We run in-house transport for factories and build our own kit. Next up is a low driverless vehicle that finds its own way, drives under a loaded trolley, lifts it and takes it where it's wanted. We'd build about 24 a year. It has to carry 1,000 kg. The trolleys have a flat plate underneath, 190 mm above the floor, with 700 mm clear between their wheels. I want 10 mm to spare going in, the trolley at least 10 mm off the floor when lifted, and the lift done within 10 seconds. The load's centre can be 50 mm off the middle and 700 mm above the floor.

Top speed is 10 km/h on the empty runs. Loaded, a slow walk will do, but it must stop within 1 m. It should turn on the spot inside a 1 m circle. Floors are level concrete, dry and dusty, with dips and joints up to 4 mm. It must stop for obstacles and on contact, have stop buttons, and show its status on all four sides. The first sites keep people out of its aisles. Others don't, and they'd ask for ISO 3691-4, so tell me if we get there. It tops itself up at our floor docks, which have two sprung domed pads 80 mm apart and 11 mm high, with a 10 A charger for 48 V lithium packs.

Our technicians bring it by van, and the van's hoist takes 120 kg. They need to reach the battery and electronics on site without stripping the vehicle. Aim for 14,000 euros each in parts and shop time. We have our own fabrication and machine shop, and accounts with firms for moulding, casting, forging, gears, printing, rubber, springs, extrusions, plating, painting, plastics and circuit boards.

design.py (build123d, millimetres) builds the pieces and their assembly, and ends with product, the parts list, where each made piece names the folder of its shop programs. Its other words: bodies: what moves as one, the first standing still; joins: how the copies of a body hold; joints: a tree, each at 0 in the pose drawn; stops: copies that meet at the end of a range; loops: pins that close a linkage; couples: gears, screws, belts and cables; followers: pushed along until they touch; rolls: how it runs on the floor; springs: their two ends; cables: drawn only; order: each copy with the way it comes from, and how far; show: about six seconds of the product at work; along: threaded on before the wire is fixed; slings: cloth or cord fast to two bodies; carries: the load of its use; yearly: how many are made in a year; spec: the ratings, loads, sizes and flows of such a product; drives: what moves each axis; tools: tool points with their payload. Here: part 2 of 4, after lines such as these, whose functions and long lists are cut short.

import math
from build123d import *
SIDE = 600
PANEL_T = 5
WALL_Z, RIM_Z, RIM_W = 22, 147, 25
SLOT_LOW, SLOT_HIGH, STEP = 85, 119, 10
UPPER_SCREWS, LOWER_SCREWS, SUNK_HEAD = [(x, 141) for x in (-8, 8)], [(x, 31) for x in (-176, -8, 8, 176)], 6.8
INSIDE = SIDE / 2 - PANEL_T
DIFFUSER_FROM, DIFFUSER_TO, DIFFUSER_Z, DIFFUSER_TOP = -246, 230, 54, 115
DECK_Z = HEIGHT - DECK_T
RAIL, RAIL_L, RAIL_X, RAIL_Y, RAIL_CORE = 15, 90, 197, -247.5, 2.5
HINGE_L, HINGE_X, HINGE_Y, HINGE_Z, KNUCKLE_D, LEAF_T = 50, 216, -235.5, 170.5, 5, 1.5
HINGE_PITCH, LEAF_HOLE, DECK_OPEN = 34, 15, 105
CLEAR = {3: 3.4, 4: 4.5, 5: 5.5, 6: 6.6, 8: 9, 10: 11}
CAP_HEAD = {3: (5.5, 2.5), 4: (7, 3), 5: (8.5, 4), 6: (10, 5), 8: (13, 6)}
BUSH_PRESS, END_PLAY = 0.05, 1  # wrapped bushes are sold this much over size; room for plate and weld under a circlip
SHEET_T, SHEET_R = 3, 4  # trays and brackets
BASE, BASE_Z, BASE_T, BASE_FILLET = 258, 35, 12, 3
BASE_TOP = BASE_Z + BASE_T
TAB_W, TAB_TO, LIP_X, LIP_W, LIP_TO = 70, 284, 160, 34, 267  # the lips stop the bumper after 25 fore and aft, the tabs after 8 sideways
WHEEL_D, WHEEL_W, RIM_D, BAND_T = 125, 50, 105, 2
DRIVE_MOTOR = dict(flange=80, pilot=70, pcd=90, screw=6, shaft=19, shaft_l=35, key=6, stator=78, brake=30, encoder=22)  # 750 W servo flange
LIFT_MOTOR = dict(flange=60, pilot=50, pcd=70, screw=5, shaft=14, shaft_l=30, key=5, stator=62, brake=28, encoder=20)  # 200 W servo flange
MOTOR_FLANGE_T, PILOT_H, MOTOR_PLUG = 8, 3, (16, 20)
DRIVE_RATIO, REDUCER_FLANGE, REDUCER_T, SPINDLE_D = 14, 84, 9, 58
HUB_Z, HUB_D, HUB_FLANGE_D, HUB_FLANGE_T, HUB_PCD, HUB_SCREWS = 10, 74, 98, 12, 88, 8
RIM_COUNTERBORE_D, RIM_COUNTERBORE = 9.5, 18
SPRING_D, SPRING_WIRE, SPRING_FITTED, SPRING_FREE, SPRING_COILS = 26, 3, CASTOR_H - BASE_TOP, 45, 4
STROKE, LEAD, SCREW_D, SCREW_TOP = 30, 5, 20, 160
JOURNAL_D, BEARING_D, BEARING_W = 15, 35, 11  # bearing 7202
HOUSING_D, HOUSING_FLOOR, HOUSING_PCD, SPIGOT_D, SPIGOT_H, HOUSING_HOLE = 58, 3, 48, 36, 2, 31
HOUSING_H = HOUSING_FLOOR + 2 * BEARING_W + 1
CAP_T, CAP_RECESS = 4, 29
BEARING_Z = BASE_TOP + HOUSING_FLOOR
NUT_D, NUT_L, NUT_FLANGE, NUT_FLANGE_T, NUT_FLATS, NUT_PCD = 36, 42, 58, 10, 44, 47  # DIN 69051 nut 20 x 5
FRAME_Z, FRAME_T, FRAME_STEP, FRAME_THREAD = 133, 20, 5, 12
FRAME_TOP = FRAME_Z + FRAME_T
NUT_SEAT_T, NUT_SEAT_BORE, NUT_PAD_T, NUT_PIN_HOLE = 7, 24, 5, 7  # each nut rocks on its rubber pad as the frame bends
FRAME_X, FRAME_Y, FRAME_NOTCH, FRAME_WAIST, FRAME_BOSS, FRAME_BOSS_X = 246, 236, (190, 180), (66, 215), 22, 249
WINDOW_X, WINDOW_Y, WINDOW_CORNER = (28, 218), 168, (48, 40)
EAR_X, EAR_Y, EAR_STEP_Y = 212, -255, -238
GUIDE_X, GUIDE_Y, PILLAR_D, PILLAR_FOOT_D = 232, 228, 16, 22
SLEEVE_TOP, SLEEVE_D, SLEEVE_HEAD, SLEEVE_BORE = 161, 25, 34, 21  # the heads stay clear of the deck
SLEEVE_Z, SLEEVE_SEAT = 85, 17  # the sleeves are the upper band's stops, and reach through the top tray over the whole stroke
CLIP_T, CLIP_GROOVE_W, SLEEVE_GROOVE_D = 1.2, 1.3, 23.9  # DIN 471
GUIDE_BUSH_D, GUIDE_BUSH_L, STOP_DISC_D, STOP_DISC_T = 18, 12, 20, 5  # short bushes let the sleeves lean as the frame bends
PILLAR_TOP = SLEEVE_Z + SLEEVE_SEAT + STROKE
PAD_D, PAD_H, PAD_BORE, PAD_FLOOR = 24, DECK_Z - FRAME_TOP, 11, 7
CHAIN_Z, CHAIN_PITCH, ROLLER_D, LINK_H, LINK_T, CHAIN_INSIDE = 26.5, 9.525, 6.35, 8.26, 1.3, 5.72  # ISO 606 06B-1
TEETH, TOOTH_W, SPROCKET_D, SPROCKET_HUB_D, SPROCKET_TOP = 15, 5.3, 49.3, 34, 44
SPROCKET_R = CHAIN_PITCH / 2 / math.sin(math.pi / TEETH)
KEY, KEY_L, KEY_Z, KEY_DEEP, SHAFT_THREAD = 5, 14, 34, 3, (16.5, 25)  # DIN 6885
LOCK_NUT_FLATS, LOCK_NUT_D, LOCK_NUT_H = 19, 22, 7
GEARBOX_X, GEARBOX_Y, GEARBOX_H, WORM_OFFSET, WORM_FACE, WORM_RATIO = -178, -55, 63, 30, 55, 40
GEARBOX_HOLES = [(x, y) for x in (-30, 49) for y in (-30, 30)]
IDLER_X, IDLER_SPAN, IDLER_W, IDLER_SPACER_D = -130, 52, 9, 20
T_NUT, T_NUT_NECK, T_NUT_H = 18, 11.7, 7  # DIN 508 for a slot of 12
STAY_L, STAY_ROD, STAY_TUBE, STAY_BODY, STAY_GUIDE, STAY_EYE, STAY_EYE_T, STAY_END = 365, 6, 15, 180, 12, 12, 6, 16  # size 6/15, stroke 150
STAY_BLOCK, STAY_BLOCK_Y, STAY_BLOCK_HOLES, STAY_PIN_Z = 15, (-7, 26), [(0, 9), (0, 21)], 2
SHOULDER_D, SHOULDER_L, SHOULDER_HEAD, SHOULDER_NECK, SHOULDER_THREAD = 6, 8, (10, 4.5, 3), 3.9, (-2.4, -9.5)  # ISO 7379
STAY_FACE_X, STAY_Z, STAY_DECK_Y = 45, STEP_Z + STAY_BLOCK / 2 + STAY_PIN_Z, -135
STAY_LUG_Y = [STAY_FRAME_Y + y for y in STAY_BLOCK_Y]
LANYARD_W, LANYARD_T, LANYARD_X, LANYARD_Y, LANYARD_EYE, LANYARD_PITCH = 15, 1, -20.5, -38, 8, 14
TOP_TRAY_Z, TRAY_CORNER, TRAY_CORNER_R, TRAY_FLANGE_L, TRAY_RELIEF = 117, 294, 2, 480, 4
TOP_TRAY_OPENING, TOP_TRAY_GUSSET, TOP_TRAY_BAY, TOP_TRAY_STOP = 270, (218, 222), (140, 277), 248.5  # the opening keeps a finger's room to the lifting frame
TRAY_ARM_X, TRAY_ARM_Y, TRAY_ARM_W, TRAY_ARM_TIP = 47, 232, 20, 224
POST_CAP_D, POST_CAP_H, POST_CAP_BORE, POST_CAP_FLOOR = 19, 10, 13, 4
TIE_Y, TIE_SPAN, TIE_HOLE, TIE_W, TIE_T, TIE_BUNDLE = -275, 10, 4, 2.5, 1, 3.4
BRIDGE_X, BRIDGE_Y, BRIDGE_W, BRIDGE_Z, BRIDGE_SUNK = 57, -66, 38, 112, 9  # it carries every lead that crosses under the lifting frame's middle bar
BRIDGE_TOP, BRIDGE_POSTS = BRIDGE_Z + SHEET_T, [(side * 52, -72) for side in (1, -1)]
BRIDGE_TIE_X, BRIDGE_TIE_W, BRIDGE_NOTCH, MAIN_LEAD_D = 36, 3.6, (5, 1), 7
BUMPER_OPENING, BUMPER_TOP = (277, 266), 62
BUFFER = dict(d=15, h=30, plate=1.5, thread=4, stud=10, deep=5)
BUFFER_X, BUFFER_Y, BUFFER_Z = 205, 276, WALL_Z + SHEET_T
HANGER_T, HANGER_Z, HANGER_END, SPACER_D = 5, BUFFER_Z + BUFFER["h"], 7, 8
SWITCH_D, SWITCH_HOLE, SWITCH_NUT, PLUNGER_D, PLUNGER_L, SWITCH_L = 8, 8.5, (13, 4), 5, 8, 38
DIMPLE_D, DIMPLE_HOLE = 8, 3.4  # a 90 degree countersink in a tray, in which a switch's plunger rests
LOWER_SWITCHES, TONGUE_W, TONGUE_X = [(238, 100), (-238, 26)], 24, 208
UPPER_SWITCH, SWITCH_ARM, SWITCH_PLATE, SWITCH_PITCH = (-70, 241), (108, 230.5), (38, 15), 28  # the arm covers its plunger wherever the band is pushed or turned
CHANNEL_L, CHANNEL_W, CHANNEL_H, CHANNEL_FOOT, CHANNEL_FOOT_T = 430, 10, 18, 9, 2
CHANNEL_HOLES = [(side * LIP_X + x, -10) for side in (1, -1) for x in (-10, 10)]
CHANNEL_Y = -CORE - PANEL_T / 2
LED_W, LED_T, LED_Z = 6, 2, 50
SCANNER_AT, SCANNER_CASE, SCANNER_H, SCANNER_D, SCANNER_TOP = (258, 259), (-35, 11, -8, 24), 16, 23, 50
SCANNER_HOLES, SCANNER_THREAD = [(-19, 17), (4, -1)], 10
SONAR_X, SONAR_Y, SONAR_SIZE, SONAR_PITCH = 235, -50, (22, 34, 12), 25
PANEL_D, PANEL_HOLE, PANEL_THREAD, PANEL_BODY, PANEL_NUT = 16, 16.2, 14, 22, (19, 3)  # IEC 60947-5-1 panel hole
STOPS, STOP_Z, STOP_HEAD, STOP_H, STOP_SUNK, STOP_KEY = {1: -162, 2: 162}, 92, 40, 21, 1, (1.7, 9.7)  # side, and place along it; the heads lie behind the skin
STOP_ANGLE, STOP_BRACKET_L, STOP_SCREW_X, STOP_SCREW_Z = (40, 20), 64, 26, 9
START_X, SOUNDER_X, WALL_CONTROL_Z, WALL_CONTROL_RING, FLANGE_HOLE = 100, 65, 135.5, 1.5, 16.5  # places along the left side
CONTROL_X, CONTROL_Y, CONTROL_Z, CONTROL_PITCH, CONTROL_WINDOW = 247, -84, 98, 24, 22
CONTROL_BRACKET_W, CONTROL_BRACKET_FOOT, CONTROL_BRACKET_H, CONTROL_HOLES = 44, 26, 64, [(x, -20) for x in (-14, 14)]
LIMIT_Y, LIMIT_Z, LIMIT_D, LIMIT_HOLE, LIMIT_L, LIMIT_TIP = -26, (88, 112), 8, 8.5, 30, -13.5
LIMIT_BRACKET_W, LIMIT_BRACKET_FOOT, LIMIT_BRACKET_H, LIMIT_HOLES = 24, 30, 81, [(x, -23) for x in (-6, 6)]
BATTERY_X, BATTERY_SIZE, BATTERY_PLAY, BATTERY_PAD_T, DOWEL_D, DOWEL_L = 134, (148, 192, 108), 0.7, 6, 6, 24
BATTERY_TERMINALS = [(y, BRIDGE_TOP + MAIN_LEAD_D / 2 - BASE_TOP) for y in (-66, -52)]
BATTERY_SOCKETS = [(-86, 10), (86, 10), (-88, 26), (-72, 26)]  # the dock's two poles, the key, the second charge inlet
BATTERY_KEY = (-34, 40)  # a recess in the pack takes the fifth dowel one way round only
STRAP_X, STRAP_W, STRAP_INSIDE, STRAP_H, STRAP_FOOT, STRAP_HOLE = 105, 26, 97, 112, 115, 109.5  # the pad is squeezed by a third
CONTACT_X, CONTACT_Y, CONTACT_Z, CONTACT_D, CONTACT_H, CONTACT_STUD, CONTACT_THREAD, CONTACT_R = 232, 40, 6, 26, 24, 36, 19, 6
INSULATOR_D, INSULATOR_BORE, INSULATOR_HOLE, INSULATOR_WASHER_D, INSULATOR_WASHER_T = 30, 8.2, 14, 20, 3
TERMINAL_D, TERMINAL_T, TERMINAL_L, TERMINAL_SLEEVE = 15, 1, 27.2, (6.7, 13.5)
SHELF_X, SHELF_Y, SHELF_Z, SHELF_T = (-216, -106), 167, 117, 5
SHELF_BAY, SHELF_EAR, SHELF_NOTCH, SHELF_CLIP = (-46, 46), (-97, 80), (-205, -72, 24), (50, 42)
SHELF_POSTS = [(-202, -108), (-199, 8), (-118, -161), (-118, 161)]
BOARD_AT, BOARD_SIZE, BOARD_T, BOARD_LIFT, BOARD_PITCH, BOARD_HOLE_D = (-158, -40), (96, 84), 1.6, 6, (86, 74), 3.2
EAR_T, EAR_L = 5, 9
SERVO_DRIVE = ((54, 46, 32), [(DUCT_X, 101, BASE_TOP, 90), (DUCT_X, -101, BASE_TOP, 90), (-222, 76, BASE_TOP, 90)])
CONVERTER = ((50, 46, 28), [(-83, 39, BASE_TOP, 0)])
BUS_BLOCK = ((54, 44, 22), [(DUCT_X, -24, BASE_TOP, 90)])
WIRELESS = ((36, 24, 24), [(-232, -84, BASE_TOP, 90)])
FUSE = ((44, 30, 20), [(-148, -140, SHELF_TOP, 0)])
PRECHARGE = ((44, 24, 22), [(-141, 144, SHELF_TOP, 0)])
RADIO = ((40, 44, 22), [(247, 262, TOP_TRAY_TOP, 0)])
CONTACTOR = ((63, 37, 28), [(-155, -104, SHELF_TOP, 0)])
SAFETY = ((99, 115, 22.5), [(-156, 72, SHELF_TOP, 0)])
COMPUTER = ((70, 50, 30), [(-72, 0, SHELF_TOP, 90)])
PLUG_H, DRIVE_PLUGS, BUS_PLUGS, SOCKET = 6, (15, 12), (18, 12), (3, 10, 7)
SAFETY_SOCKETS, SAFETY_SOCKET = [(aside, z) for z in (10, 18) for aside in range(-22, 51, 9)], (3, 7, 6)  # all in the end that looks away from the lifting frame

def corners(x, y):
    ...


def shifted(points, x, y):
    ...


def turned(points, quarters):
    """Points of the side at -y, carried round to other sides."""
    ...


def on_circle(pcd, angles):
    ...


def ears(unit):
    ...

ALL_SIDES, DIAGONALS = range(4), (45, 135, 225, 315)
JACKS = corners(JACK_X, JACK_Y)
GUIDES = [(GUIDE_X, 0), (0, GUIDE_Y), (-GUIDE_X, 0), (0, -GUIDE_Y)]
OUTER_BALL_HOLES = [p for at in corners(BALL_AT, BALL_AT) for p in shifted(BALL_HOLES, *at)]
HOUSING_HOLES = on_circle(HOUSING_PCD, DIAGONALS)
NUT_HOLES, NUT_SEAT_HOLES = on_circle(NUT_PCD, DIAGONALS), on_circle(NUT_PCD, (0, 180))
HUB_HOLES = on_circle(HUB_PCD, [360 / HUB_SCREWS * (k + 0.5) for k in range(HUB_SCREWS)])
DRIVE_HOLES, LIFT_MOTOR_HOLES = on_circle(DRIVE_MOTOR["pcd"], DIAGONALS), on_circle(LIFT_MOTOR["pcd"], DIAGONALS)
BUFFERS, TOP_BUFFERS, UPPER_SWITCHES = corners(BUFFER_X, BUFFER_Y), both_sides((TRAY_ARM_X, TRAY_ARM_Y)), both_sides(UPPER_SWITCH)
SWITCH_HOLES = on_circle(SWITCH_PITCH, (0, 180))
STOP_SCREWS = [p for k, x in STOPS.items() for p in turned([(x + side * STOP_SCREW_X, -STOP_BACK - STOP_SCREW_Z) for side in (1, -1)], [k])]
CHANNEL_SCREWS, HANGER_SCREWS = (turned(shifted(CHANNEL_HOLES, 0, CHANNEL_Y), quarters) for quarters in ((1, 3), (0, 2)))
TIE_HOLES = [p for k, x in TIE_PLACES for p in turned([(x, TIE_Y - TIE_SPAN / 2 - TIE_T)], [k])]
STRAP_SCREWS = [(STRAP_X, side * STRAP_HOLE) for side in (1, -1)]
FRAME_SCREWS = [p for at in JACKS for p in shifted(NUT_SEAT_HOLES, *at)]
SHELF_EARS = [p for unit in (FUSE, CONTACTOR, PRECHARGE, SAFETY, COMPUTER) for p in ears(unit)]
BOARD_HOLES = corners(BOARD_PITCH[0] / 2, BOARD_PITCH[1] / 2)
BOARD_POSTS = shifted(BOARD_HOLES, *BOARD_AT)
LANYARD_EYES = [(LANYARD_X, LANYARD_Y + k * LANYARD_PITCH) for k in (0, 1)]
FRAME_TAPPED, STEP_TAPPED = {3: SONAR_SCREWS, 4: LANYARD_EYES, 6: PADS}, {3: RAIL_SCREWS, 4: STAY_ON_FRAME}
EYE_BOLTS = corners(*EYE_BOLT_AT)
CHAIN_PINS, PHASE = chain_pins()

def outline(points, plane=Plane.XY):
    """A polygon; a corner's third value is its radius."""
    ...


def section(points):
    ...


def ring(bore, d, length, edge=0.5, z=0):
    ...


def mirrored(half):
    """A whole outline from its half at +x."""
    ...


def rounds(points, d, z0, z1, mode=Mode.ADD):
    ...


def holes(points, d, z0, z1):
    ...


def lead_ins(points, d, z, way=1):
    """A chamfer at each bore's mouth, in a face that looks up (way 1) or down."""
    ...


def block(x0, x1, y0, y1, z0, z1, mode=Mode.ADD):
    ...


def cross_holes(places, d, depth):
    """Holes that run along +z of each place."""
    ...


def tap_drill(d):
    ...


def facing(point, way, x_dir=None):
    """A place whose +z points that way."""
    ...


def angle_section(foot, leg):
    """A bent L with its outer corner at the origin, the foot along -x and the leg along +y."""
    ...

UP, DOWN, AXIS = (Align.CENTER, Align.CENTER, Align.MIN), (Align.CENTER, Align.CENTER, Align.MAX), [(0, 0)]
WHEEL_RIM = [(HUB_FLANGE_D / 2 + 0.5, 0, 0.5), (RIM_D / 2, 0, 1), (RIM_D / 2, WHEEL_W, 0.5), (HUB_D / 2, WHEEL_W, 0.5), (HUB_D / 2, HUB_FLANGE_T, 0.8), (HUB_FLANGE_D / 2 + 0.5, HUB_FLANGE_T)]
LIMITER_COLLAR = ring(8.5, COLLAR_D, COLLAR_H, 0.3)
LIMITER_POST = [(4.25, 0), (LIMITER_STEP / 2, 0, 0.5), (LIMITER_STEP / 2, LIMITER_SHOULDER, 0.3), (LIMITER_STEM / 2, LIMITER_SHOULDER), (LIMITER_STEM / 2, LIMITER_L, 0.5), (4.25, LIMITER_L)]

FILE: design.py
def make_limiter_collar():
    with BuildPart() as collar:
        revolve(section(LIMITER_COLLAR), Axis.Z)
    return collar.part


def make_limiter_post():
    with BuildPart() as post:
        revolve(section(LIMITER_POST), Axis.Z)
    return post.part


def make_limiter_spring():
    """Drawn as the room that its coils take"""
    return make_tube(SPRING_D - 2 * SPRING_WIRE, SPRING_D, SPRING_FITTED)


def make_wheel_rim():
    with BuildPart() as rim:
        revolve(section(WHEEL_RIM), Axis.Z)
        holes(HUB_HOLES, CLEAR[5], HUB_FLANGE_T, WHEEL_W)
        holes(HUB_HOLES, RIM_COUNTERBORE_D, WHEEL_W - RIM_COUNTERBORE, WHEEL_W)
    return rim.part


def make_tyre_band():
    return make_tube(RIM_D - 0.08, RIM_D + 2 * BAND_T, WHEEL_W)


def make_tyre():
    with BuildPart() as tyre:
        revolve(outline(ring(RIM_D + 2 * BAND_T, WHEEL_D, WHEEL_W, 3), Plane.XZ), Axis.Z)
    return tyre.part


def motor_body(motor, z0, z1):
    """A length of a servo motor's square body, relieved at the corners for the screws."""
    block(*[side * motor["flange"] / 2 for side in (-1, 1, -1, 1)], z0, z1)
    relief = motor["pcd"] / math.sqrt(8) - motor["screw"]
    for x, y in corners(1, 1):
        block(x * relief, x * motor["flange"], y * relief, y * motor["flange"], z0, z1, Mode.SUBTRACT)


def make_motor_stator(motor):
    """The flange's face lies on z = 0, the shaft points to +z and the plugs to +x."""
    half = motor["flange"] / 2
    with BuildPart() as stator:
        motor_body(motor, -motor["stator"], -MOTOR_FLANGE_T)
        with BuildSketch():
            RectangleRounded(motor["flange"], motor["flange"], 5)
        extrude(amount=-MOTOR_FLANGE_T)
        rounds(AXIS, motor["pilot"] - 0.02, 0, PILOT_H)
        with Locations((half, 0, -motor["stator"] / 2)):
            Box(MOTOR_PLUG[1], MOTOR_PLUG[0], MOTOR_PLUG[0], align=(Align.MIN, Align.CENTER, Align.CENTER))
        holes(on_circle(motor["pcd"], DIAGONALS), CLEAR[motor["screw"]], -MOTOR_FLANGE_T, 0)
        holes(AXIS, motor["shaft"] + 0.06, -motor["stator"], PILOT_H)
        holes(AXIS, half + 1, 9.9 - motor["stator"], -15.9)
    return stator.part


def make_motor_brake(motor):
    back = -motor["stator"] - motor["brake"]
    with BuildPart() as brake:
        motor_body(motor, back, -motor["stator"])
        holes(AXIS, motor["shaft"] + 1, back, -motor["stator"])
    return brake.part


def make_motor_encoder(motor):
    front = -motor["stator"] - motor["brake"]
    with BuildPart() as encoder:
        rounds(AXIS, motor["flange"] - 6, front - motor["encoder"], front)
        fillet(encoder.edges().sort_by(Axis.Z)[0], 4)
        block(0, motor["flange"] / 2 + MOTOR_PLUG[1], -6, 6, front - 14, front - 2)
        holes(AXIS, motor["shaft"] + 1, front - 12, front)
    return encoder.part


def make_motor_rotor(motor):
    with BuildPart() as rotor:
        rounds(AXIS, motor["shaft"], -motor["stator"] - motor["brake"] - 10, motor["shaft_l"])
        chamfer(rotor.edges().sort_by(Axis.Z)[-1], 0.8)
        rounds(AXIS, motor["flange"] / 2, 10 - motor["stator"], -16)
        block(0, motor["shaft"] / 2 + 2, -motor["key"] / 2, motor["key"] / 2, 10, motor["shaft_l"] - 3)
    return rotor.part


def motor_socket(motor, z0, z1):
    """The keyed bore that takes a motor's shaft."""
    holes(AXIS, motor["shaft"], z0, z1)
    block(0, motor["shaft"] / 2 + 2.3, -motor["key"] / 2, motor["key"] / 2, z0, z1, Mode.SUBTRACT)


def make_reducer_carrier():
    """The hub reducer's pieces bear on the side plate at z = 0."""
    with BuildPart() as carrier:
        with BuildSketch():
            RectangleRounded(REDUCER_FLANGE, REDUCER_FLANGE, 8)
        extrude(amount=REDUCER_T)
        rounds(AXIS, DRIVE_MOTOR["pilot"] - 0.02, -PILOT_H, 0)
        rounds(AXIS, SPINDLE_D, REDUCER_T, 42)
        rounds(AXIS, SPINDLE_D + 6, 36, 42)
        holes(AXIS, 32.06, -PILOT_H, 30.1)
        holes(AXIS, 12.06, 30, 42)
        holes(AXIS, 36.1, 19.95, 26.05)
        holes(DRIVE_HOLES, 6, 0, REDUCER_T)
    return carrier.part


def make_reducer_hub():
    with BuildPart() as hub:
        rounds(AXIS, HUB_FLANGE_D, HUB_Z, HUB_Z + HUB_FLANGE_T)
        rounds(AXIS, HUB_D - 0.03, HUB_Z, HUB_Z + WHEEL_W - 2)
        chamfer(hub.edges().sort_by(Axis.Z)[-1], 1)
        holes(AXIS, SPINDLE_D + 0.06, HUB_Z, 36)
        holes(AXIS, SPINDLE_D + 6.2, 35.95, 42.05)
        holes(AXIS, 13, 42, 54)
        holes(HUB_HOLES, 5, HUB_Z, HUB_Z + HUB_FLANGE_T)
    return hub.part


def make_reducer_sun():
    with BuildPart() as sun:
        rounds(AXIS, 32, -2, 30)
        rounds(AXIS, 36, 20, 26)
        rounds(AXIS, 12, 30, 53)
        motor_socket(DRIVE_MOTOR, -2, 27)
    return sun.part


# ---- Lift
BEARING_HOUSING = [
    (HOUSING_HOLE / 2, -SPIGOT_H), (SPIGOT_D / 2 - 0.02, -SPIGOT_H, 0.5), (SPIGOT_D / 2 - 0.02, 0), (HOUSING_D / 2, 0, 0.5), (HOUSING_D / 2, HOUSING_H, 0.5),
    (BEARING_D / 2, HOUSING_H, 0.5), (BEARING_D / 2, HOUSING_FLOOR), (HOUSING_HOLE / 2, HOUSING_FLOOR),
]
BEARING_CAP = [
    (SCREW_D / 2 + 0.5, 0), (CAP_RECESS / 2, 0), (CAP_RECESS / 2, -1), (BEARING_D / 2 - 0.05, -1, 0.3), (BEARING_D / 2 - 0.05, 0), (HOUSING_D / 2, 0, 0.5), (HOUSING_D / 2, CAP_T, 0.5), (SCREW_D / 2 + 0.5, CAP_T, 0.5),
]
SPROCKET_SPACER = ring(JOURNAL_D + 0.1, 21, BEARING_Z - SPROCKET_TOP, 0.3)
IDLER_SPACER = ring(10.2, IDLER_SPACER_D, BASE_Z - CHAIN_Z - IDLER_W / 2, 0.3)
NUT_SEAT = ring(NUT_SEAT_BORE, NUT_FLANGE, NUT_SEAT_T)
GUIDE_PILLAR = [  # it floats on its screw until the lifting frame has centred it
    (CLEAR[8] / 2, 0), (PILLAR_FOOT_D / 2, 0, 0.5), (PILLAR_FOOT_D / 2, SLEEVE_Z - BASE_TOP, 0.3),
    (PILLAR_D / 2 - 0.02, SLEEVE_Z - BASE_TOP), (PILLAR_D / 2 - 0.02, PILLAR_TOP - BASE_TOP, 0.8), (CLEAR[8] / 2, PILLAR_TOP - BASE_TOP),
]
SLEEVE_GROOVE = FRAME_Z - END_PLAY - SLEEVE_Z
GUIDE_SLEEVE = [
    (GUIDE_BUSH_D / 2, 0, 0.3), (SLEEVE_D / 2 - 0.01, 0, 0.8),
    (SLEEVE_D / 2 - 0.01, SLEEVE_GROOVE - CLIP_GROOVE_W), (SLEEVE_GROOVE_D / 2, SLEEVE_GROOVE - CLIP_GROOVE_W), (SLEEVE_GROOVE_D / 2, SLEEVE_GROOVE), (SLEEVE_D / 2 - 0.01, SLEEVE_GROOVE),
    (SLEEVE_D / 2 - 0.01, FRAME_TOP - SLEEVE_Z), (SLEEVE_HEAD / 2, FRAME_TOP - SLEEVE_Z, 0.5), (SLEEVE_HEAD / 2, SLEEVE_TOP - SLEEVE_Z, 1),
    (SLEEVE_BORE / 2, SLEEVE_TOP - SLEEVE_Z), (SLEEVE_BORE / 2, SLEEVE_SEAT), (GUIDE_BUSH_D / 2, SLEEVE_SEAT),
]
STOP_DISC = ring(8.4, STOP_DISC_D, STOP_DISC_T, 0.3)
DECK_PAD = [(CLEAR[6] / 2, 0), (PAD_D / 2, 0, 0.5), (PAD_D / 2, PAD_H, 1), (PAD_BORE / 2, PAD_H), (PAD_BORE / 2, PAD_FLOOR), (CLEAR[6] / 2, PAD_FLOOR)]


def make_bearing_housing():
    with BuildPart() as housing:
        revolve(section(BEARING_HOUSING), Axis.Z)
        holes(HOUSING_HOLES, CLEAR[5], 0, HOUSING_H)
    return housing.part


def make_bearing_cap():
    with BuildPart() as cap:
        revolve(section(BEARING_CAP), Axis.Z)
        holes(HOUSING_HOLES, CLEAR[5], 0, CAP_T)
    return cap.part


def make_sprocket_spacer():
    with BuildPart() as spacer:
        revolve(section(SPROCKET_SPACER), Axis.Z)
    return spacer.part


def make_idler_spacer():
    with BuildPart() as spacer:
        revolve(section(IDLER_SPACER), Axis.Z)
    return spacer.part


def make_nut_seat():
    with BuildPart() as seat:
        revolve(section(NUT_SEAT), Axis.Z)
        holes(NUT_HOLES, 6, 0, NUT_SEAT_T)
        holes(NUT_SEAT_HOLES, 5, 0, NUT_SEAT_T)
    return seat.part


def make_nut_pad():
    with BuildPart() as pad:
        Cylinder(NUT_FLANGE / 2, NUT_PAD_T, align=UP)
        holes(AXIS, NUT_SEAT_BORE, 0, NUT_PAD_T)
        holes(NUT_SEAT_HOLES, SHOULDER_D, 0, NUT_PAD_T)
    return pad.part


def make_guide_pillar():
    with BuildPart() as pillar:
        revolve(section(GUIDE_PILLAR), Axis.Z)
    return pillar.part


def make_guide_sleeve():
    with BuildPart() as sleeve:
        revolve(section(GUIDE_SLEEVE), Axis.Z)
    return sleeve.part


def make_stop_disc():
    with BuildPart() as disc:
        revolve(section(STOP_DISC), Axis.Z)
    return disc.part


def make_deck_pad():
    with BuildPart() as pad:
        revolve(section(DECK_PAD), Axis.Z)
    return pad.part


def lifting_frame_blank():
    """What the laser cuts: a ring with a middle bar, which keeps clear of the top tray, with two ears for the hinge rails and a lug for the gas spring."""
    (notch_x, notch_y), (waist_x, waist_y), (near, far), (clip_x, clip_y) = FRAME_NOTCH, FRAME_WAIST, WINDOW_X, WINDOW_CORNER
    ear_in = RAIL_X - RAIL_L / 2
    half = [(waist_x, -waist_y, 8), (waist_x, -FRAME_Y, 8), (ear_in, -FRAME_Y, 8), (ear_in, EAR_Y, 3), (EAR_X, EAR_Y, 3), (EAR_X, -notch_y, 15), (FRAME_X, -notch_y, 8)]
    half += [(FRAME_X, notch_y, 8), (notch_x, notch_y, 15), (notch_x, FRAME_Y, 8), (waist_x, FRAME_Y, 8), (waist_x, waist_y, 8)]
    window = [(near, -WINDOW_Y, 10), (far - clip_x, -WINDOW_Y, 20), (far, clip_y - WINDOW_Y, 20), (far, WINDOW_Y - clip_y, 20), (far - clip_x, WINDOW_Y, 20), (near, WINDOW_Y, 10)]
    lug = [(near, STAY_LUG_Y[1], 8), (STAY_FACE_X, STAY_LUG_Y[1], 2), (STAY_FACE_X, STAY_LUG_Y[0], 2), (near, STAY_LUG_Y[0], 8)]
    with BuildSketch() as blank:
        add(outline(mirrored(half)))
        add(outline(window + lug), mode=Mode.SUBTRACT)
        add(outline(window), rotation=180, mode=Mode.SUBTRACT)
        with Locations(*GUIDES):
            Circle(FRAME_BOSS)
        fillet([v for v in blank.vertices() for x, y in GUIDES if math.isclose(math.dist((v.X, v.Y), (x, y)), FRAME_BOSS) and min(abs(v.X), abs(v.Y)) > 1], 8)
        Rectangle(2 * FRAME_BOSS_X, SIDE, mode=Mode.INTERSECT)
        with Locations(*JACKS):
            Circle(NUT_SEAT_BORE / 2, mode=Mode.SUBTRACT)
    return blank.sketch


def make_lifting_frame():
    with BuildPart() as frame:
        extrude(lifting_frame_blank(), FRAME_T)
        holes(GUIDES, SLEEVE_D, 0, FRAME_T)
        lead_ins(GUIDES, SLEEVE_D, FRAME_T)
        holes(FRAME_SCREWS, NUT_PIN_HOLE, 0, FRAME_T)
        holes(EYE_BOLTS, 10, 0, FRAME_T)
        seat = FRAME_T - FRAME_STEP
        for side in (1, -1):
            block(side * (RAIL_X - RAIL_L / 2 - STEP), side * FRAME_X, EAR_Y, EAR_STEP_Y, seat, FRAME_T, Mode.SUBTRACT)
        block(WINDOW_X[0], STAY_FACE_X, STAY_LUG_Y[0] - STEP, STAY_LUG_Y[1] + STEP, seat, FRAME_T, Mode.SUBTRACT)
        for top, threads in ((FRAME_T, FRAME_TAPPED), (seat, STEP_TAPPED)):
            for d, points in threads.items():
                holes(points, tap_drill(d), 0, top)
                holes(points, d, top - FRAME_THREAD, top)
    return frame.part


def sprocket_end(z):
    """The journal, keyway and thread that take a sprocket, from that height down; z = 0 is the floor."""
    rounds(AXIS, JOURNAL_D, SHAFT_THREAD[1], z)
    rounds(AXIS, 12, *SHAFT_THREAD)
    extrude(key_outline(), KEY, mode=Mode.SUBTRACT)


def key_outline():
    with BuildSketch(Plane.YZ.offset(JOURNAL_D / 2 - KEY_DEEP)) as key:
        with Locations((0, KEY_Z)):
            SlotOverall(KEY_L, KEY, rotation=90)
    return key.sketch


def make_key():
    with BuildPart() as key:
        extrude(key_outline(), KEY)
    return key.part


def make_ball_screw():
    shoulder = BEARING_Z + 2 * BEARING_W
    with BuildPart() as screw:
        rounds(AXIS, SCREW_D, shoulder, SCREW_TOP)
        chamfer(screw.edges().sort_by(Axis.Z)[-1], 1)
        sprocket_end(shoulder)
    return screw.part


def make_ball_nut():
    """The flange's upper face lies on z = 0."""
    with BuildPart() as nut:
        with BuildSketch():
            Circle(NUT_FLANGE / 2)
            Rectangle(NUT_FLANGE, NUT_FLATS, mode=Mode.INTERSECT)
        extrude(amount=-NUT_FLANGE_T)
        rounds(AXIS, NUT_D, -NUT_L, 0)
        holes(AXIS, SCREW_D, -NUT_L, 0)
        holes(NUT_HOLES + NUT_SEAT_HOLES, CLEAR[6], -NUT_FLANGE_T, 0)
    return nut.part


def make_inner_ring(bore, d, width):
    with BuildPart() as inner:
        rounds(AXIS, d, 0, width)
        rounds(AXIS, d + 3, width / 2 - 2, width / 2 + 2)
        holes(AXIS, bore, 0, width)
    return inner.part


def raceway(d, width, z=0):
    holes(AXIS, d + 0.06, z, z + width)
    holes(AXIS, d + 3.1, z + width / 2 - 2.05, z + width / 2 + 2.05)


def make_outer_ring():
    with BuildPart() as outer:
        rounds(AXIS, BEARING_D, 0, BEARING_W)
        chamfer(outer.edges().filter_by(GeomType.CIRCLE), 0.5)
        raceway(24, BEARING_W)
    return outer.part


def sprocket_teeth():
    seat = ROLLER_D / 2 + 0.15
    with BuildSketch(Plane.XY.offset(-TOOTH_W / 2)) as teeth:
        Circle(SPROCKET_D / 2)
        with PolarLocations(SPROCKET_R, TEETH):
            Circle(seat, mode=Mode.SUBTRACT)
            Polygon((-1.4, -3), (3, -5), (3, 5), (-1.4, 3), align=None, mode=Mode.SUBTRACT)
    return teeth.sketch


def make_sprocket():
    with BuildPart() as sprocket:
        extrude(sprocket_teeth(), TOOTH_W)
        rounds(AXIS, SPROCKET_HUB_D, 0, SPROCKET_TOP - CHAIN_Z)
        holes(AXIS, JOURNAL_D, -TOOTH_W, SPROCKET_TOP)
        block(0, JOURNAL_D / 2 + 2.3, -KEY / 2, KEY / 2, -TOOTH_W, SPROCKET_TOP, Mode.SUBTRACT)
    return sprocket.part


def make_lock_nut():
    with BuildPart() as nut:
        Box(LOCK_NUT_FLATS, LOCK_NUT_FLATS, LOCK_NUT_H, align=UP)
        Cylinder(LOCK_NUT_D / 2, LOCK_NUT_H, align=UP, mode=Mode.INTERSECT)
        holes(AXIS, 12, 0, LOCK_NUT_H)
    return nut.part


def make_t_nut():
    """Its flange lies on z = 0, its neck below."""
    with BuildPart() as nut:
        Box(T_NUT, T_NUT, T_NUT_H, align=UP)
        chamfer(nut.edges().filter_by(Axis.X).group_by(Axis.Z)[-1], 1.5)
        Box(T_NUT, T_NUT_NECK, T_NUT_H, align=DOWN)
        holes(AXIS, 10, -T_NUT_H, T_NUT_H)
    return nut.part


def make_idler():
    with BuildPart() as idler:
        extrude(sprocket_teeth(), TOOTH_W)
        rounds(AXIS, SPROCKET_HUB_D, 0.5 - IDLER_W / 2, IDLER_W / 2 - 0.5)
        raceway(18, IDLER_W, -IDLER_W / 2)
    return idler.part


def make_chain():
    """Inner links with their rollers, joined by the outer plates."""
    pairs = list(zip(CHAIN_PINS, CHAIN_PINS[1:] + CHAIN_PINS[:1]))
    links = [Location((p + q) / 2, math.degrees(math.atan2(q.Y - p.Y, q.X - p.X))) for p, q in pairs]
    with BuildPart() as chain:
        for places, inside in ((links[::2], CHAIN_INSIDE / 2), (links[1::2], CHAIN_INSIDE / 2 + LINK_T)):
            with BuildSketch(Plane.XY.offset(inside), Plane.XY.offset(-inside - LINK_T)):
                with Locations(*places):
                    SlotCenterToCenter(CHAIN_PITCH, LINK_H - 0.2 * (inside > CHAIN_INSIDE / 2))
            extrude(amount=LINK_T)
        with Locations(*CHAIN_PINS):
            Cylinder(ROLLER_D / 2, CHAIN_INSIDE)
    return chain.part


WORM_AXIS = facing((WORM_OFFSET, WORM_FACE, GEARBOX_H / 2), (0, -1, 0), (-1, 0, 0))


def make_gearbox_case():
    """It stands on z = 0 with its output down; the motor bolts to the face at +y."""
    half = LIFT_MOTOR["flange"] / 2
    with BuildPart() as case:
        block(-40, 57, -40, 40, 0, GEARBOX_H)
        fillet(case.edges().filter_by(Axis.Z), 6)
        block(WORM_OFFSET - half, WORM_OFFSET + half, 40, WORM_FACE, GEARBOX_H / 2 - half, GEARBOX_H / 2 + half)
        rounds(AXIS, SPIGOT_D - 0.04, -SPIGOT_H, 0)
        holes(AXIS, 20.06, -SPIGOT_H, 56)
        holes(AXIS, 38, 21.9, 41.1)
        holes(GEARBOX_HOLES, CLEAR[6], 0, GEARBOX_H)
        holes(GEARBOX_HOLES, 11, GEARBOX_H - 8, GEARBOX_H)
        with Locations(WORM_AXIS):
            holes(AXIS, LIFT_MOTOR["pilot"], 0, PILOT_H + 1)
            holes(AXIS, 22.06, 0, 85.1)
            holes(AXIS, 26.1, 19.95, 26.05)
            holes(LIFT_MOTOR_HOLES, 5, 0, 12)
    return case.part


def make_gearbox_worm():
    """In the motor's coordinates."""
    with BuildPart() as worm:
        rounds(AXIS, 22, PILOT_H + 2, 85)
        rounds(AXIS, 26, 20, 26)
        motor_socket(LIFT_MOTOR, 0, LIFT_MOTOR["shaft_l"] + 2)
    return worm.part


def make_gearbox_output():
    with BuildPart() as output:
        rounds(AXIS, 20, SPROCKET_TOP, BASE_TOP + 55)
        rounds(AXIS, 37, BASE_TOP + 22, BASE_TOP + 41)
        sprocket_end(SPROCKET_TOP)
    return output.part


def lanyard_fold():
    """Where the webbing turns back, so that it is taut when the deck stands open."""
    deck_eye = Vector(0, LANYARD_Y - HINGE_Y, DECK_Z - HINGE_Z).rotate(Axis.X, DECK_OPEN)
    taut = (deck_eye - Vector(0, LANYARD_Y - HINGE_Y, FRAME_TOP - HINGE_Z)).length
    return round(LANYARD_Y - (taut - math.pi * PAD_H / 2) / 2)


def make_lanyard():
    """Webbing folded between deck and lifting frame."""
    fold, left, right = lanyard_fold(), LANYARD_X - LANYARD_W / 2, LANYARD_X + LANYARD_W / 2
    with BuildPart() as lanyard:
        with Locations((LANYARD_X, fold, PAD_H / 2)):
            Cylinder(PAD_H / 2, LANYARD_W, rotation=(0, 90, 0))
            Cylinder(PAD_H / 2 - LANYARD_T, LANYARD_W, rotation=(0, 90, 0), mode=Mode.SUBTRACT)
        block(left, right, fold, fold + PAD_H, 0, PAD_H, Mode.SUBTRACT)
        for z in (0, PAD_H - LANYARD_T):
            block(left, right, fold, LANYARD_EYES[-1][1] + LANYARD_EYE, z, z + LANYARD_T)
        holes(LANYARD_EYES, CLEAR[4], 0, PAD_H)
    return lanyard.part


def make_stay_block():
    """Its pin lies along x."""
    half = STAY_BLOCK / 2
    with BuildPart() as stay:
        block(-half, half, *STAY_BLOCK_Y, -half, half)
        holes(STAY_BLOCK_HOLES, CLEAR[4], -half, half)
        with Locations((0, 0, STAY_PIN_Z)):
            Cylinder(2.5, STAY_BLOCK, rotation=(0, 90, 0), mode=Mode.SUBTRACT)
    return stay.part


def stay_eye():
    """The gas spring's pieces run along +z from their eyes, whose pins lie along x."""
    Cylinder(STAY_EYE / 2, STAY_EYE_T, rotation=(0, 90, 0))
    Box(STAY_EYE_T, 0.8 * STAY_EYE, STAY_END - 3, align=UP)
    rounds(AXIS, 0.9 * STAY_EYE, STAY_END - 3, STAY_END)
    Cylinder(SHOULDER_D / 2 + 0.05, STAY_EYE_T, rotation=(0, 90, 0), mode=Mode.SUBTRACT)


def make_stay_tube():
    mouth = STAY_END + STAY_BODY
    with BuildPart() as tube:
        revolve(section(ring(0, STAY_TUBE, STAY_BODY, 1.5, STAY_END)), Axis.Z)
        stay_eye()
        holes(AXIS, STAY_TUBE - 3, STAY_END + 6, mouth - STAY_GUIDE)
        holes(AXIS, STAY_ROD + 0.06, mouth - STAY_GUIDE, mouth)
    return tube.part


def make_stay_rod():
    piston = STAY_L - STAY_END - STAY_BODY + STAY_GUIDE
    with BuildPart() as rod:
        stay_eye()
        rounds(AXIS, STAY_ROD, STAY_END, piston)
        rounds(AXIS, STAY_TUBE - 3.06, piston, piston + 6)
    return rod.part


# ---- Trays and brackets
TRAY_FLAT = INSIDE - SHEET_T - SHEET_R


def tray_floor():
    """The floor of a tray, relieved at both ends of each flange."""
    with BuildSketch() as floor:
        RectangleRounded(2 * TRAY_CORNER, 2 * TRAY_CORNER, TRAY_CORNER_R)
        with PolarLocations(TRAY_FLAT, 4):
            Rectangle(20, TRAY_FLANGE_L, align=(Align.MIN, Align.CENTER), mode=Mode.SUBTRACT)
            with Locations(*[(8, side * (TRAY_FLANGE_L + TRAY_RELIEF) / 2) for side in (1, -1)]):
                SlotOverall(24, TRAY_RELIEF, mode=Mode.SUBTRACT)
    return floor.sketch


def tray_flanges(height):
    with BuildPart(mode=Mode.PRIVATE) as flanges:
        bend = [(x + INSIDE, *rest) for x, *rest in angle_section(SHEET_T + SHEET_R + 1, height)]
        for turn in range(0, 360, 90):
            extrude(outline(bend, Plane.XZ.rotated((0, 0, turn))), TRAY_FLANGE_L / 2, both=True)
    return flanges.part


def on_flanges(points, quarters, floor_z):
    """Where holes start in the outer faces of a tray's flanges, and their way; each point is a place along its side and a height."""
    return [((*turned([(x, -INSIDE)], [k])[0], z - floor_z), (*turned([(0, 1)], [k])[0], 0)) for k in quarters for x, z in points]


TOP_TRAY_THREADS, BUMPER_THREADS = on_flanges(UPPER_SCREWS, (0, 2), TOP_TRAY_Z), on_flanges(LOWER_SCREWS, (0, 2), WALL_Z)
FLANGE_HOLES = on_flanges([(x, WALL_CONTROL_Z) for x in (START_X, SOUNDER_X)], [2], TOP_TRAY_Z)

def top_tray_opening():
    """Gussets slide on the posts' caps; at each side one arm reaches a buffer and a wider one a switch, and the edge between them stops on a guide sleeve."""
    (x, y), edge, (bay_x, bay_y), (wide, tip) = TOP_TRAY_GUSSET, TOP_TRAY_OPENING, TOP_TRAY_BAY, SWITCH_ARM
    near, far = TRAY_ARM_X - TRAY_ARM_W / 2, TRAY_ARM_X + TRAY_ARM_W / 2
    root = (near, TOP_TRAY_STOP, 4)
    ends = [(bay_x - STEP, -edge, 4), (bay_x, -bay_y, 4), (x, -bay_y, 4), (x, -y, 4), (edge, -y, 4), (edge, y, 4), (x, y, 4), (x, edge, 4)]
    front, rear = (
        [(u, -v, r) for u, v, r in arm[::-1]] + ends + arm
        for arm in ([(far, edge, 8), (far, TRAY_ARM_TIP, 8), (near, TRAY_ARM_TIP, 8), root], [(wide, edge, 8), (wide, tip, 4), (near, tip, 2), root])
    )
    return outline(front + [(-u, v, r) for u, v, r in rear[::-1]])


def dimples(points, z, way):
    """In a face that looks up (way 1) or down."""
    with Locations(*[facing((x, y, z), (0, 0, way)) for x, y in points]):
        CounterSinkHole(DIMPLE_HOLE / 2, DIMPLE_D / 2, SHEET_T, counter_sink_angle=90)


def make_top_tray():
    with BuildPart() as tray:
        extrude(tray_floor(), SHEET_T)
        add(tray_flanges(RIM_Z - TOP_TRAY_Z))
        extrude(top_tray_opening(), SHEET_T, mode=Mode.SUBTRACT)
        holes(TOP_BUFFERS, CLEAR[4], 0, SHEET_T)
        dimples(UPPER_SWITCHES, 0, -1)
        holes(TIE_HOLES, TIE_HOLE, 0, SHEET_T)
        holes(STOP_SCREWS + ears(RADIO), 4, 0, SHEET_T)
        cross_holes([facing(*hole) for hole in TOP_TRAY_THREADS], 3, SHEET_T)
        cross_holes([facing(*hole) for hole in FLANGE_HOLES], FLANGE_HOLE, SHEET_T)
    return tray.part


def bumper_opening():
    """At each end a tongue reaches under a switch."""
    (x, y), edge = BUMPER_OPENING, []
    for end, (_, at) in zip((1, -1), LOWER_SWITCHES):
        before, after = at - end * TONGUE_W / 2, at + end * TONGUE_W / 2
        edge += [(end * x, -end * y), (end * x, before), (end * TONGUE_X, before), (end * TONGUE_X, after), (end * x, after), (end * x, end * y)]
    return outline([(*corner, 4) for corner in edge])


def make_bumper_tray():
    with BuildPart() as tray:
        extrude(tray_floor(), SHEET_T)
        add(tray_flanges(BUMPER_TOP - WALL_Z))
        extrude(bumper_opening(), SHEET_T, mode=Mode.SUBTRACT)
        holes(BUFFERS, CLEAR[4], 0, SHEET_T)
        dimples(LOWER_SWITCHES, SHEET_T, 1)
        holes(OUTER_BALL_HOLES, 3, 0, SHEET_T)
        cross_holes([facing(*hole) for hole in BUMPER_THREADS], 3, SHEET_T)
    return tray.part


def make_buffer_hanger():
    """Drawn as it lies at the front right; the channel's two screws hold it."""
    back, front, wall, foot, tip = HANGER_SCREWS[0][0] - HANGER_END, BUFFER_X + HANGER_END, CHANNEL_Y - CHANNEL_W / 2 - 0.5, -LIP_TO - 2, -BUFFER_Y - HANGER_END
    with BuildPart() as hanger:
        extrude(outline([(back, wall, 2), (back, foot, 2), (LIP_X + LIP_W / 2, foot, 6), (BUFFER_X - 2 * HANGER_END, tip, 6), (front, tip, 4), (front, wall, 2)]), HANGER_T)
        holes(HANGER_SCREWS[:2], CLEAR[4], 0, HANGER_T)
        holes(BUFFERS[3:], 4, 0, HANGER_T)
    return hanger.part


POST_CAP = [(CLEAR[6] / 2, 0), (POST_CAP_D / 2, 0, 0.5), (POST_CAP_D / 2, POST_CAP_H, 0.5), (POST_CAP_BORE / 2, POST_CAP_H), (POST_CAP_BORE / 2, POST_CAP_FLOOR), (CLEAR[6] / 2, POST_CAP_FLOOR)]


def make_post_cap():
    with BuildPart() as cap:
        revolve(section(POST_CAP), Axis.Z)
    return cap.part


def make_electronics_tray():
    """The notch lets leads rise clear of the lifting frame. With the cut corners it also lets the tray lift out through that frame's window."""
    (back, front), (bay, half), (notch, right, left), (clip_x, clip_y) = SHELF_X, SHELF_BAY, SHELF_NOTCH, SHELF_CLIP
    with BuildPart() as tray:
        edge = [(back, clip_y - SHELF_Y), (back + clip_x, -SHELF_Y), (front, -SHELF_Y), (front, -half), (bay, -half), (bay, half), (SHELF_EAR[0], half), SHELF_EAR, (front, SHELF_EAR[1]), (front, SHELF_Y)]
        edge += [(back + clip_x, SHELF_Y), (back, SHELF_Y - clip_y)]
        edge += [(back, left), (notch, left), (notch, right), (back, right)]
        extrude(outline([(*corner, 4) for corner in edge]), SHELF_T)
        holes(SHELF_POSTS, CLEAR[4], 0, SHELF_T)
        holes(SHELF_EARS, 4, 0, SHELF_T)
        holes(BOARD_POSTS, 3, 0, SHELF_T)
    return tray.part


def make_control_bracket():
    """The foot lies on z = 0 and the leg rises at y = 0."""
    with BuildPart() as bracket:
        extrude(outline(angle_section(CONTROL_BRACKET_FOOT, CONTROL_BRACKET_H), Plane.YZ), CONTROL_BRACKET_W / 2, both=True)
        holes(CONTROL_HOLES, CLEAR[4], 0, SHEET_T)
        cross_holes([facing((side * CONTROL_PITCH / 2, 0, CONTROL_Z - BASE_TOP), (0, -1, 0)) for side in (1, -1)], PANEL_HOLE, SHEET_T)
    return bracket.part


def make_stop_bracket():
    """Stock angle: the button's leg lies on z = 0, and the foot rises at y = 0. The hole is notched against turning."""
    (leg, foot), half, y = STOP_ANGLE, STOP_BRACKET_L / 2, TOP_TRAY_Z - STOP_Z
    with BuildPart() as bracket:
        block(-half, half, 0, leg, 0, SHEET_T)
        block(-half, half, 0, SHEET_T, 0, foot)
        holes([(0, y)], PANEL_HOLE, 0, SHEET_T)
        block(0, STOP_KEY[1], y - STOP_KEY[0] / 2, y + STOP_KEY[0] / 2, 0, SHEET_T, Mode.SUBTRACT)
        cross_holes([facing((side * STOP_SCREW_X, 0, STOP_SCREW_Z), (0, 1, 0)) for side in (1, -1)], CLEAR[4], SHEET_T)
    return bracket.part


def make_switch_plate():
    with BuildPart() as plate:
        with BuildSketch():
            RectangleRounded(*SWITCH_PLATE, 3)
        extrude(amount=SHEET_T)
        holes(AXIS, SWITCH_HOLE, 0, SHEET_T)
        holes(SWITCH_HOLES, CLEAR[3], 0, SHEET_T)
    return plate.part


def make_cable_bridge():
    """A tie lies in each pair of notches."""
    with BuildPart() as bridge:
        with BuildSketch():
            with Locations((0, BRIDGE_Y)):
                RectangleRounded(2 * BRIDGE_X, BRIDGE_W, 3)
            with Locations(*shifted(corners(BRIDGE_TIE_X, BRIDGE_W / 2), 0, BRIDGE_Y)):
                Rectangle(BRIDGE_NOTCH[0], 2 * BRIDGE_NOTCH[1], mode=Mode.SUBTRACT)
        extrude(amount=SHEET_T)
        with Locations(*[(x, y, SHEET_T) for x, y in BRIDGE_POSTS]):
            CounterSinkHole(CLEAR[4] / 2, BRIDGE_SUNK / 2, counter_sink_angle=90)
    return bridge.part


def make_switch_bracket():
    with BuildPart() as bracket:
        extrude(outline(angle_section(LIMIT_BRACKET_FOOT, LIMIT_BRACKET_H), Plane.YZ), LIMIT_BRACKET_W / 2, both=True)
        holes(LIMIT_HOLES, CLEAR[4], 0, SHEET_T)
        with Locations(*[(0, 0, z - BASE_TOP) for z in LIMIT_Z]):
            Cylinder(LIMIT_HOLE / 2, 2 * SHEET_T, rotation=(90, 0, 0), mode=Mode.SUBTRACT)
    return bracket.part


def make_battery_strap():
    t, r = SHEET_T, SHEET_R
    inner = mirrored([(STRAP_FOOT, 0), (STRAP_INSIDE, 0, r + t), (STRAP_INSIDE, STRAP_H, r)])
    outer = mirrored([(STRAP_FOOT, t), (STRAP_INSIDE + t, t, r), (STRAP_INSIDE + t, STRAP_H + t, r + t)])
    with BuildPart() as strap:
        extrude(outline(outer + inner[::-1], Plane.YZ), STRAP_W / 2, both=True)
        holes([(0, y) for _, y in STRAP_SCREWS], CLEAR[5], 0, t)
    return strap.part


def make_battery_pad():
    with BuildPart() as pad:
        Box(STRAP_W, 180, BATTERY_PAD_T, align=UP)
    return pad.part


def channel_section():
    """Stock edge-light profile: a slot for the plate over a room for the strip, and a foot."""
    half, lip, room, ledge = CHANNEL_W / 2, PANEL_T / 2 + 0.1, LED_W / 2 + 0.5, DIFFUSER_Z - BASE_TOP
    inside = mirrored([(lip, CHANNEL_H), (lip, ledge), (1.8, ledge), (1.8, ledge - 1), (room, ledge - 1), (room, LED_Z - BASE_TOP)])
    return [(half, 0), (half, CHANNEL_H), *inside, (-half, CHANNEL_H), (-half, CHANNEL_FOOT_T), (-half - CHANNEL_FOOT, CHANNEL_FOOT_T), (-half - CHANNEL_FOOT, 0)]


def make_light_channel():
    with BuildPart() as channel:
        extrude(outline(channel_section(), Plane.YZ), CHANNEL_L / 2, both=True)
        holes(CHANNEL_HOLES, CLEAR[4], 0, CHANNEL_FOOT_T)
    return channel.part


CONTACT_TOP = CONTACT_H + CONTACT_STUD
CHARGE_CONTACT = [(0, 0), (CONTACT_D / 2, 0, CONTACT_R), (CONTACT_D / 2, CONTACT_H, 0.5), (4, CONTACT_H), (4, CONTACT_TOP, 0.8), (0, CONTACT_TOP)]
INSULATOR_H = BASE_Z - CONTACT_Z - CONTACT_H
CONTACT_BUSH = [
    (INSULATOR_BORE / 2, 0), (INSULATOR_D / 2, 0, 0.5), (INSULATOR_D / 2, INSULATOR_H, 0.5), (INSULATOR_HOLE / 2 - 0.2, INSULATOR_H),
    (INSULATOR_HOLE / 2 - 0.2, INSULATOR_H + BASE_T - 0.5, 0.5), (INSULATOR_BORE / 2, INSULATOR_H + BASE_T - 0.5),
]
CONTACT_WASHER = ring(INSULATOR_BORE, INSULATOR_WASHER_D, INSULATOR_WASHER_T, 0.3)


def make_charge_contact():
    with BuildPart() as contact:
        revolve(outline(CHARGE_CONTACT, Plane.XZ), Axis.Z)  # rounded, to ride onto the dock's pads
    return contact.part


def make_contact_bush():
    with BuildPart() as bush:
        revolve(section(CONTACT_BUSH), Axis.Z)
    return bush.part


def make_contact_washer():
    with BuildPart() as washer:
        revolve(section(CONTACT_WASHER), Axis.Z)
    return washer.part


def make_interface_board():
    with BuildPart() as board:
        Box(*BOARD_SIZE, BOARD_T, align=UP)
        holes(BOARD_HOLES, BOARD_HOLE_D, 0, BOARD_T)
    return board.part


# ---- Bought electrics
def eared_case(unit, sockets=(), socket=SOCKET):
    """Each socket in an end face is (end, aside, height)."""
    length, width, height = unit[0]
    Box(length - 2 * SOCKET[0] * bool(sockets), width, height, align=UP)
    for end, aside, z in sockets:
        with Locations((end * (length - SOCKET[0]) / 2, aside, z)):
            Box(*socket)
    Box(length + 2 * EAR_L, width, EAR_T, align=UP)
    holes(on_circle(length + EAR_L, (0, 180)), CLEAR[4], 0, EAR_T)


def plugs(points, z, size=(10, 12)):
    with Locations(*[(x, y, z) for x, y in points]):
        Box(*size, PLUG_H, align=UP)


def fins(unit, count):
    length, width, height = unit[0]
    with Locations((0, 0, height)):
        with GridLocations(0, width / (count + 1), 1, count):
            Box(length, 2.5, 4, align=DOWN, mode=Mode.SUBTRACT)


def make_servo_drive():
    with BuildPart() as drive:
        eared_case(SERVO_DRIVE)
        plugs(corners(*DRIVE_PLUGS) + [(0, DRIVE_PLUGS[1]), (0, -DRIVE_PLUGS[1])], SERVO_DRIVE[0][2])
    return drive.part


def make_converter():
    with BuildPart() as converter:
        eared_case(CONVERTER)
        fins(CONVERTER, 7)
        plugs(corners(*DRIVE_PLUGS), CONVERTER[0][2] - 4)
    return converter.part


def make_bus_block():
    with BuildPart() as bus:
        eared_case(BUS_BLOCK)
        plugs(corners(*BUS_PLUGS) + [(0, BUS_PLUGS[1]), (0, -BUS_PLUGS[1])], BUS_BLOCK[0][2])
    return bus.part


def make_wireless_unit():
    with BuildPart() as unit:
        eared_case(WIRELESS)
        plugs([(10, 0)], WIRELESS[0][2])
        rounds([(-10, 0)], 8, WIRELESS[0][2], WIRELESS[0][2] + 40)
    return unit.part


def make_fuse_box():
    with BuildPart() as box:
        eared_case(FUSE, [(-1, 0, 13), (1, 6, 13), (1, -8, 13)])
        with Locations((0, 0, FUSE[0][2])):
            Box(30, 24, 3, align=UP)
    return box.part


def make_contactor():
    with BuildPart() as contactor:
        eared_case(CONTACTOR, [(end, aside, 18) for end in (1, -1) for aside in (-10, 10)])
        chamfer(contactor.edges().filter_by(Axis.X).group_by(Axis.Z)[-1], 2)
    return contactor.part


def make_precharge_unit():
    with BuildPart() as unit:
        eared_case(PRECHARGE, [(1, -6, 10), (1, 6, 10), (1, -6, 18)])
        chamfer(unit.edges().filter_by(Axis.X).group_by(Axis.Z)[-1], 0.5)
    return unit.part


def make_radio_receiver():
    with BuildPart() as receiver:
        eared_case(RADIO, [(-1, 15, 10)])
        chamfer(receiver.edges().filter_by(Axis.X).group_by(Axis.Z)[-1], 2)
    return receiver.part


def make_safety_controller():
    with BuildPart() as controller:
        eared_case(SAFETY, [(1, *place) for place in SAFETY_SOCKETS], SAFETY_SOCKET)
        with Locations((0, 0, SAFETY[0][2])):
            Box(60, 80, 1, align=DOWN, mode=Mode.SUBTRACT)
    return controller.part


def make_computer():
    with BuildPart() as computer:
        eared_case(COMPUTER, [(end, aside, 18) for end in (1, -1) for aside in (-14, 0, 14)])
        fins(COMPUTER, 8)
    return computer.part


def make_battery():
    length, width, height = BATTERY_SIZE
    with BuildPart() as battery:
        Box(length, width, height, align=UP)
        fillet(battery.edges().filter_by(Axis.X).group_by(Axis.Z)[-1], 5)
        with Locations(*[facing((-length / 2, y, z), (-1, 0, 0)) for y, z in BATTERY_TERMINALS], *[facing((length / 2, y, z), (1, 0, 0)) for y, z in BATTERY_SOCKETS]):
            Cylinder(6, 2, align=UP)
        holes([BATTERY_KEY], DOWEL_D + 4, 0, DOWEL_L - BASE_T + 1)
    return battery.part


def make_scanner():
    """It stands on z = 0 with its head up; the beam leaves 5 under the head's top."""
    back, front, inner, outer = SCANNER_CASE
    with BuildPart() as scanner:
        extrude(outline([(back, inner, 1), (front, inner, 3), (front, outer, 3), (back, outer, 3)]), SCANNER_H)
        rounds(AXIS, SCANNER_D, 0, SCANNER_TOP)
        chamfer(scanner.edges().sort_by(Axis.Z)[-1], 1)
        holes(SCANNER_HOLES, 4, 0, SCANNER_THREAD)
    return scanner.part


def make_sonar():
    """It looks along +x."""
    length, width, height = SONAR_SIZE
    with BuildPart() as sonar:
        Box(length, width - 17, height, align=UP)
        Box(length, width, 4, align=UP)
        with Locations(facing((length / 2, 0, height / 2), (1, 0, 0))):
            Cylinder(height / 2 - 0.5, 2, align=UP)
            holes(AXIS, height - 3, 1, 2)
        holes([(0, side * SONAR_PITCH / 2) for side in (1, -1)], CLEAR[3], 0, 4)
    return sonar.part


def panel_part(head):
    """What stands in a 16 mm panel hole: the collar seats on z = 0, and `head` is the section above it."""
    r = PANEL_D / 2
    revolve(outline([(0, -PANEL_BODY), (r - 0.6, -PANEL_BODY), (r - 0.6, -PANEL_THREAD), (r, -PANEL_THREAD), (r, 0), *head], Plane.XZ), Axis.Z)


def make_stop_button():
    with BuildPart() as button:
        panel_part([(11, 0), (11, 5), (7, 5), (7, 11), (STOP_HEAD / 2, 12), (STOP_HEAD / 2, STOP_H, 6), (0, STOP_H)])
        block(0, STOP_KEY[1] - 0.2, -STOP_KEY[0] / 2 + 0.1, STOP_KEY[0] / 2 - 0.1, -2.5, 0)
    return button.part


def make_key_switch():
    with BuildPart() as switch:
        panel_part([(9.5, 0), (9.5, 12, 1), (0, 12)])
        block(-4, 4, -1, 1, 6, 12, Mode.SUBTRACT)
    return switch.part


def make_start_button():
    """Its face lies below its ring."""
    with BuildPart() as button:
        panel_part([(9.5, 0), (9.5, WALL_CONTROL_RING, 1), (6, WALL_CONTROL_RING), (6, 0.5), (0, 0.5)])
    return button.part


def make_service_socket():
    with BuildPart() as socket:
        panel_part([(9.5, 0), (9.5, 3), (8, 3), (8, 14), (6, 14), (6, 5), (0, 5)])
    return socket.part


def make_sounder():
    with BuildPart() as sounder:
        panel_part([(9.5, 0), (9.5, WALL_CONTROL_RING, 1), (2, WALL_CONTROL_RING), (2, -2), (0, -2)])
    return sounder.part


def make_limit_switch():
    with BuildPart() as switch:
        Cylinder(LIMIT_D / 2, LIMIT_L, align=UP)
        chamfer(switch.edges().filter_by(GeomType.CIRCLE), 0.5)
    return switch.part


def make_bumper_switch():
    """The plunger's ball end lies on z = 0, and the lead leaves along +z."""
    with BuildPart() as switch:
        rounds(AXIS, SWITCH_D, PLUNGER_L, SWITCH_L)
        chamfer(switch.edges().filter_by(GeomType.CIRCLE), 0.5)
        with BuildSketch(Plane.XZ):
            with BuildLine():
                r = PLUNGER_D / 2
                RadiusArc((0, 0), (r, r), -r)
                Polyline((r, r), (r, PLUNGER_L), (0, PLUNGER_L), (0, 0))
            make_face()
        revolve(axis=Axis.Z)
    return switch.part


def make_light_strip():
    with BuildPart() as strip:
        Box(CHANNEL_L, LED_W, LED_T, align=UP)
    return strip.part


def make_ring_terminal():
    """The wire leaves along +y."""
    d, length = TERMINAL_SLEEVE
    with BuildPart() as terminal:
        rounds(AXIS, TERMINAL_D, 0, TERMINAL_T)
        block(-2.8, 2.8, 0, TERMINAL_L - length + 1, 0, TERMINAL_T)
        with Locations((0, TERMINAL_L - length / 2, 2.8)):
            Cylinder(d / 2, length, rotation=(90, 0, 0))
        holes(AXIS, 8.4, 0, TERMINAL_T)
    return terminal.part


def make_cable_tie(span=TIE_SPAN, bundle=TIE_BUNDLE, width=TIE_W):
    """Closed round a bundle and the edge of the sheet under it, whose lower face is z = 0."""
    half, top = span / 2, SHEET_T + bundle
    with BuildPart() as tie:
        extrude(outline(mirrored([(half + TIE_T, -TIE_T, TIE_T), (half + TIE_T, top + TIE_T, TIE_T)]), Plane.YZ), width / 2, both=True)
        block(-width, width, -half, half, 0, top, Mode.SUBTRACT)
        with Locations((0, 0, top)):
            Box(width + 2, width + 2, 3.5, align=UP)
    return tie.part


def make_buffer_socket():
    """A buffer's pieces stand on z = 0, the stud up."""
    with BuildPart() as socket:
        rounds(AXIS, BUFFER["d"], 0, BUFFER["plate"])
        rounds(AXIS, BUFFER["thread"] + 3, 0, BUFFER["deep"] + 1)
        holes(AXIS, BUFFER["thread"], 0, BUFFER["deep"])
    return socket.part


def make_buffer_rubber():
    with BuildPart() as rubber:
        rounds(AXIS, BUFFER["d"], BUFFER["plate"], BUFFER["h"] - BUFFER["plate"])
        holes(AXIS, BUFFER["thread"] + 3, 0, BUFFER["deep"] + 1)
    return rubber.part


def make_buffer_stud():
    with BuildPart() as stud:
        rounds(AXIS, BUFFER["d"], BUFFER["h"] - BUFFER["plate"], BUFFER["h"])
        rounds(AXIS, BUFFER["thread"], BUFFER["h"], BUFFER["h"] + BUFFER["stud"])
    return stud.part


# ---- Standard parts
def hexagon(flats, z=0):
    with BuildSketch(Plane.XY.offset(z)) as sketch:
        RegularPolygon(flats / 2, 6, major_radius=False)
    return sketch.sketch


def make_cap_screw(d, length):
    head, key = CAP_HEAD[d]
    with BuildPart() as screw:
        revolve(section([(0, -length), (d / 2, -length, min(0.12 * d, 0.6)), (d / 2, 0), (head / 2, 0), (head / 2, d, 0.1 * d), (0, d)]), Axis.Z)
        extrude(hexagon(key, d), -0.55 * d, mode=Mode.SUBTRACT)
    return screw.part
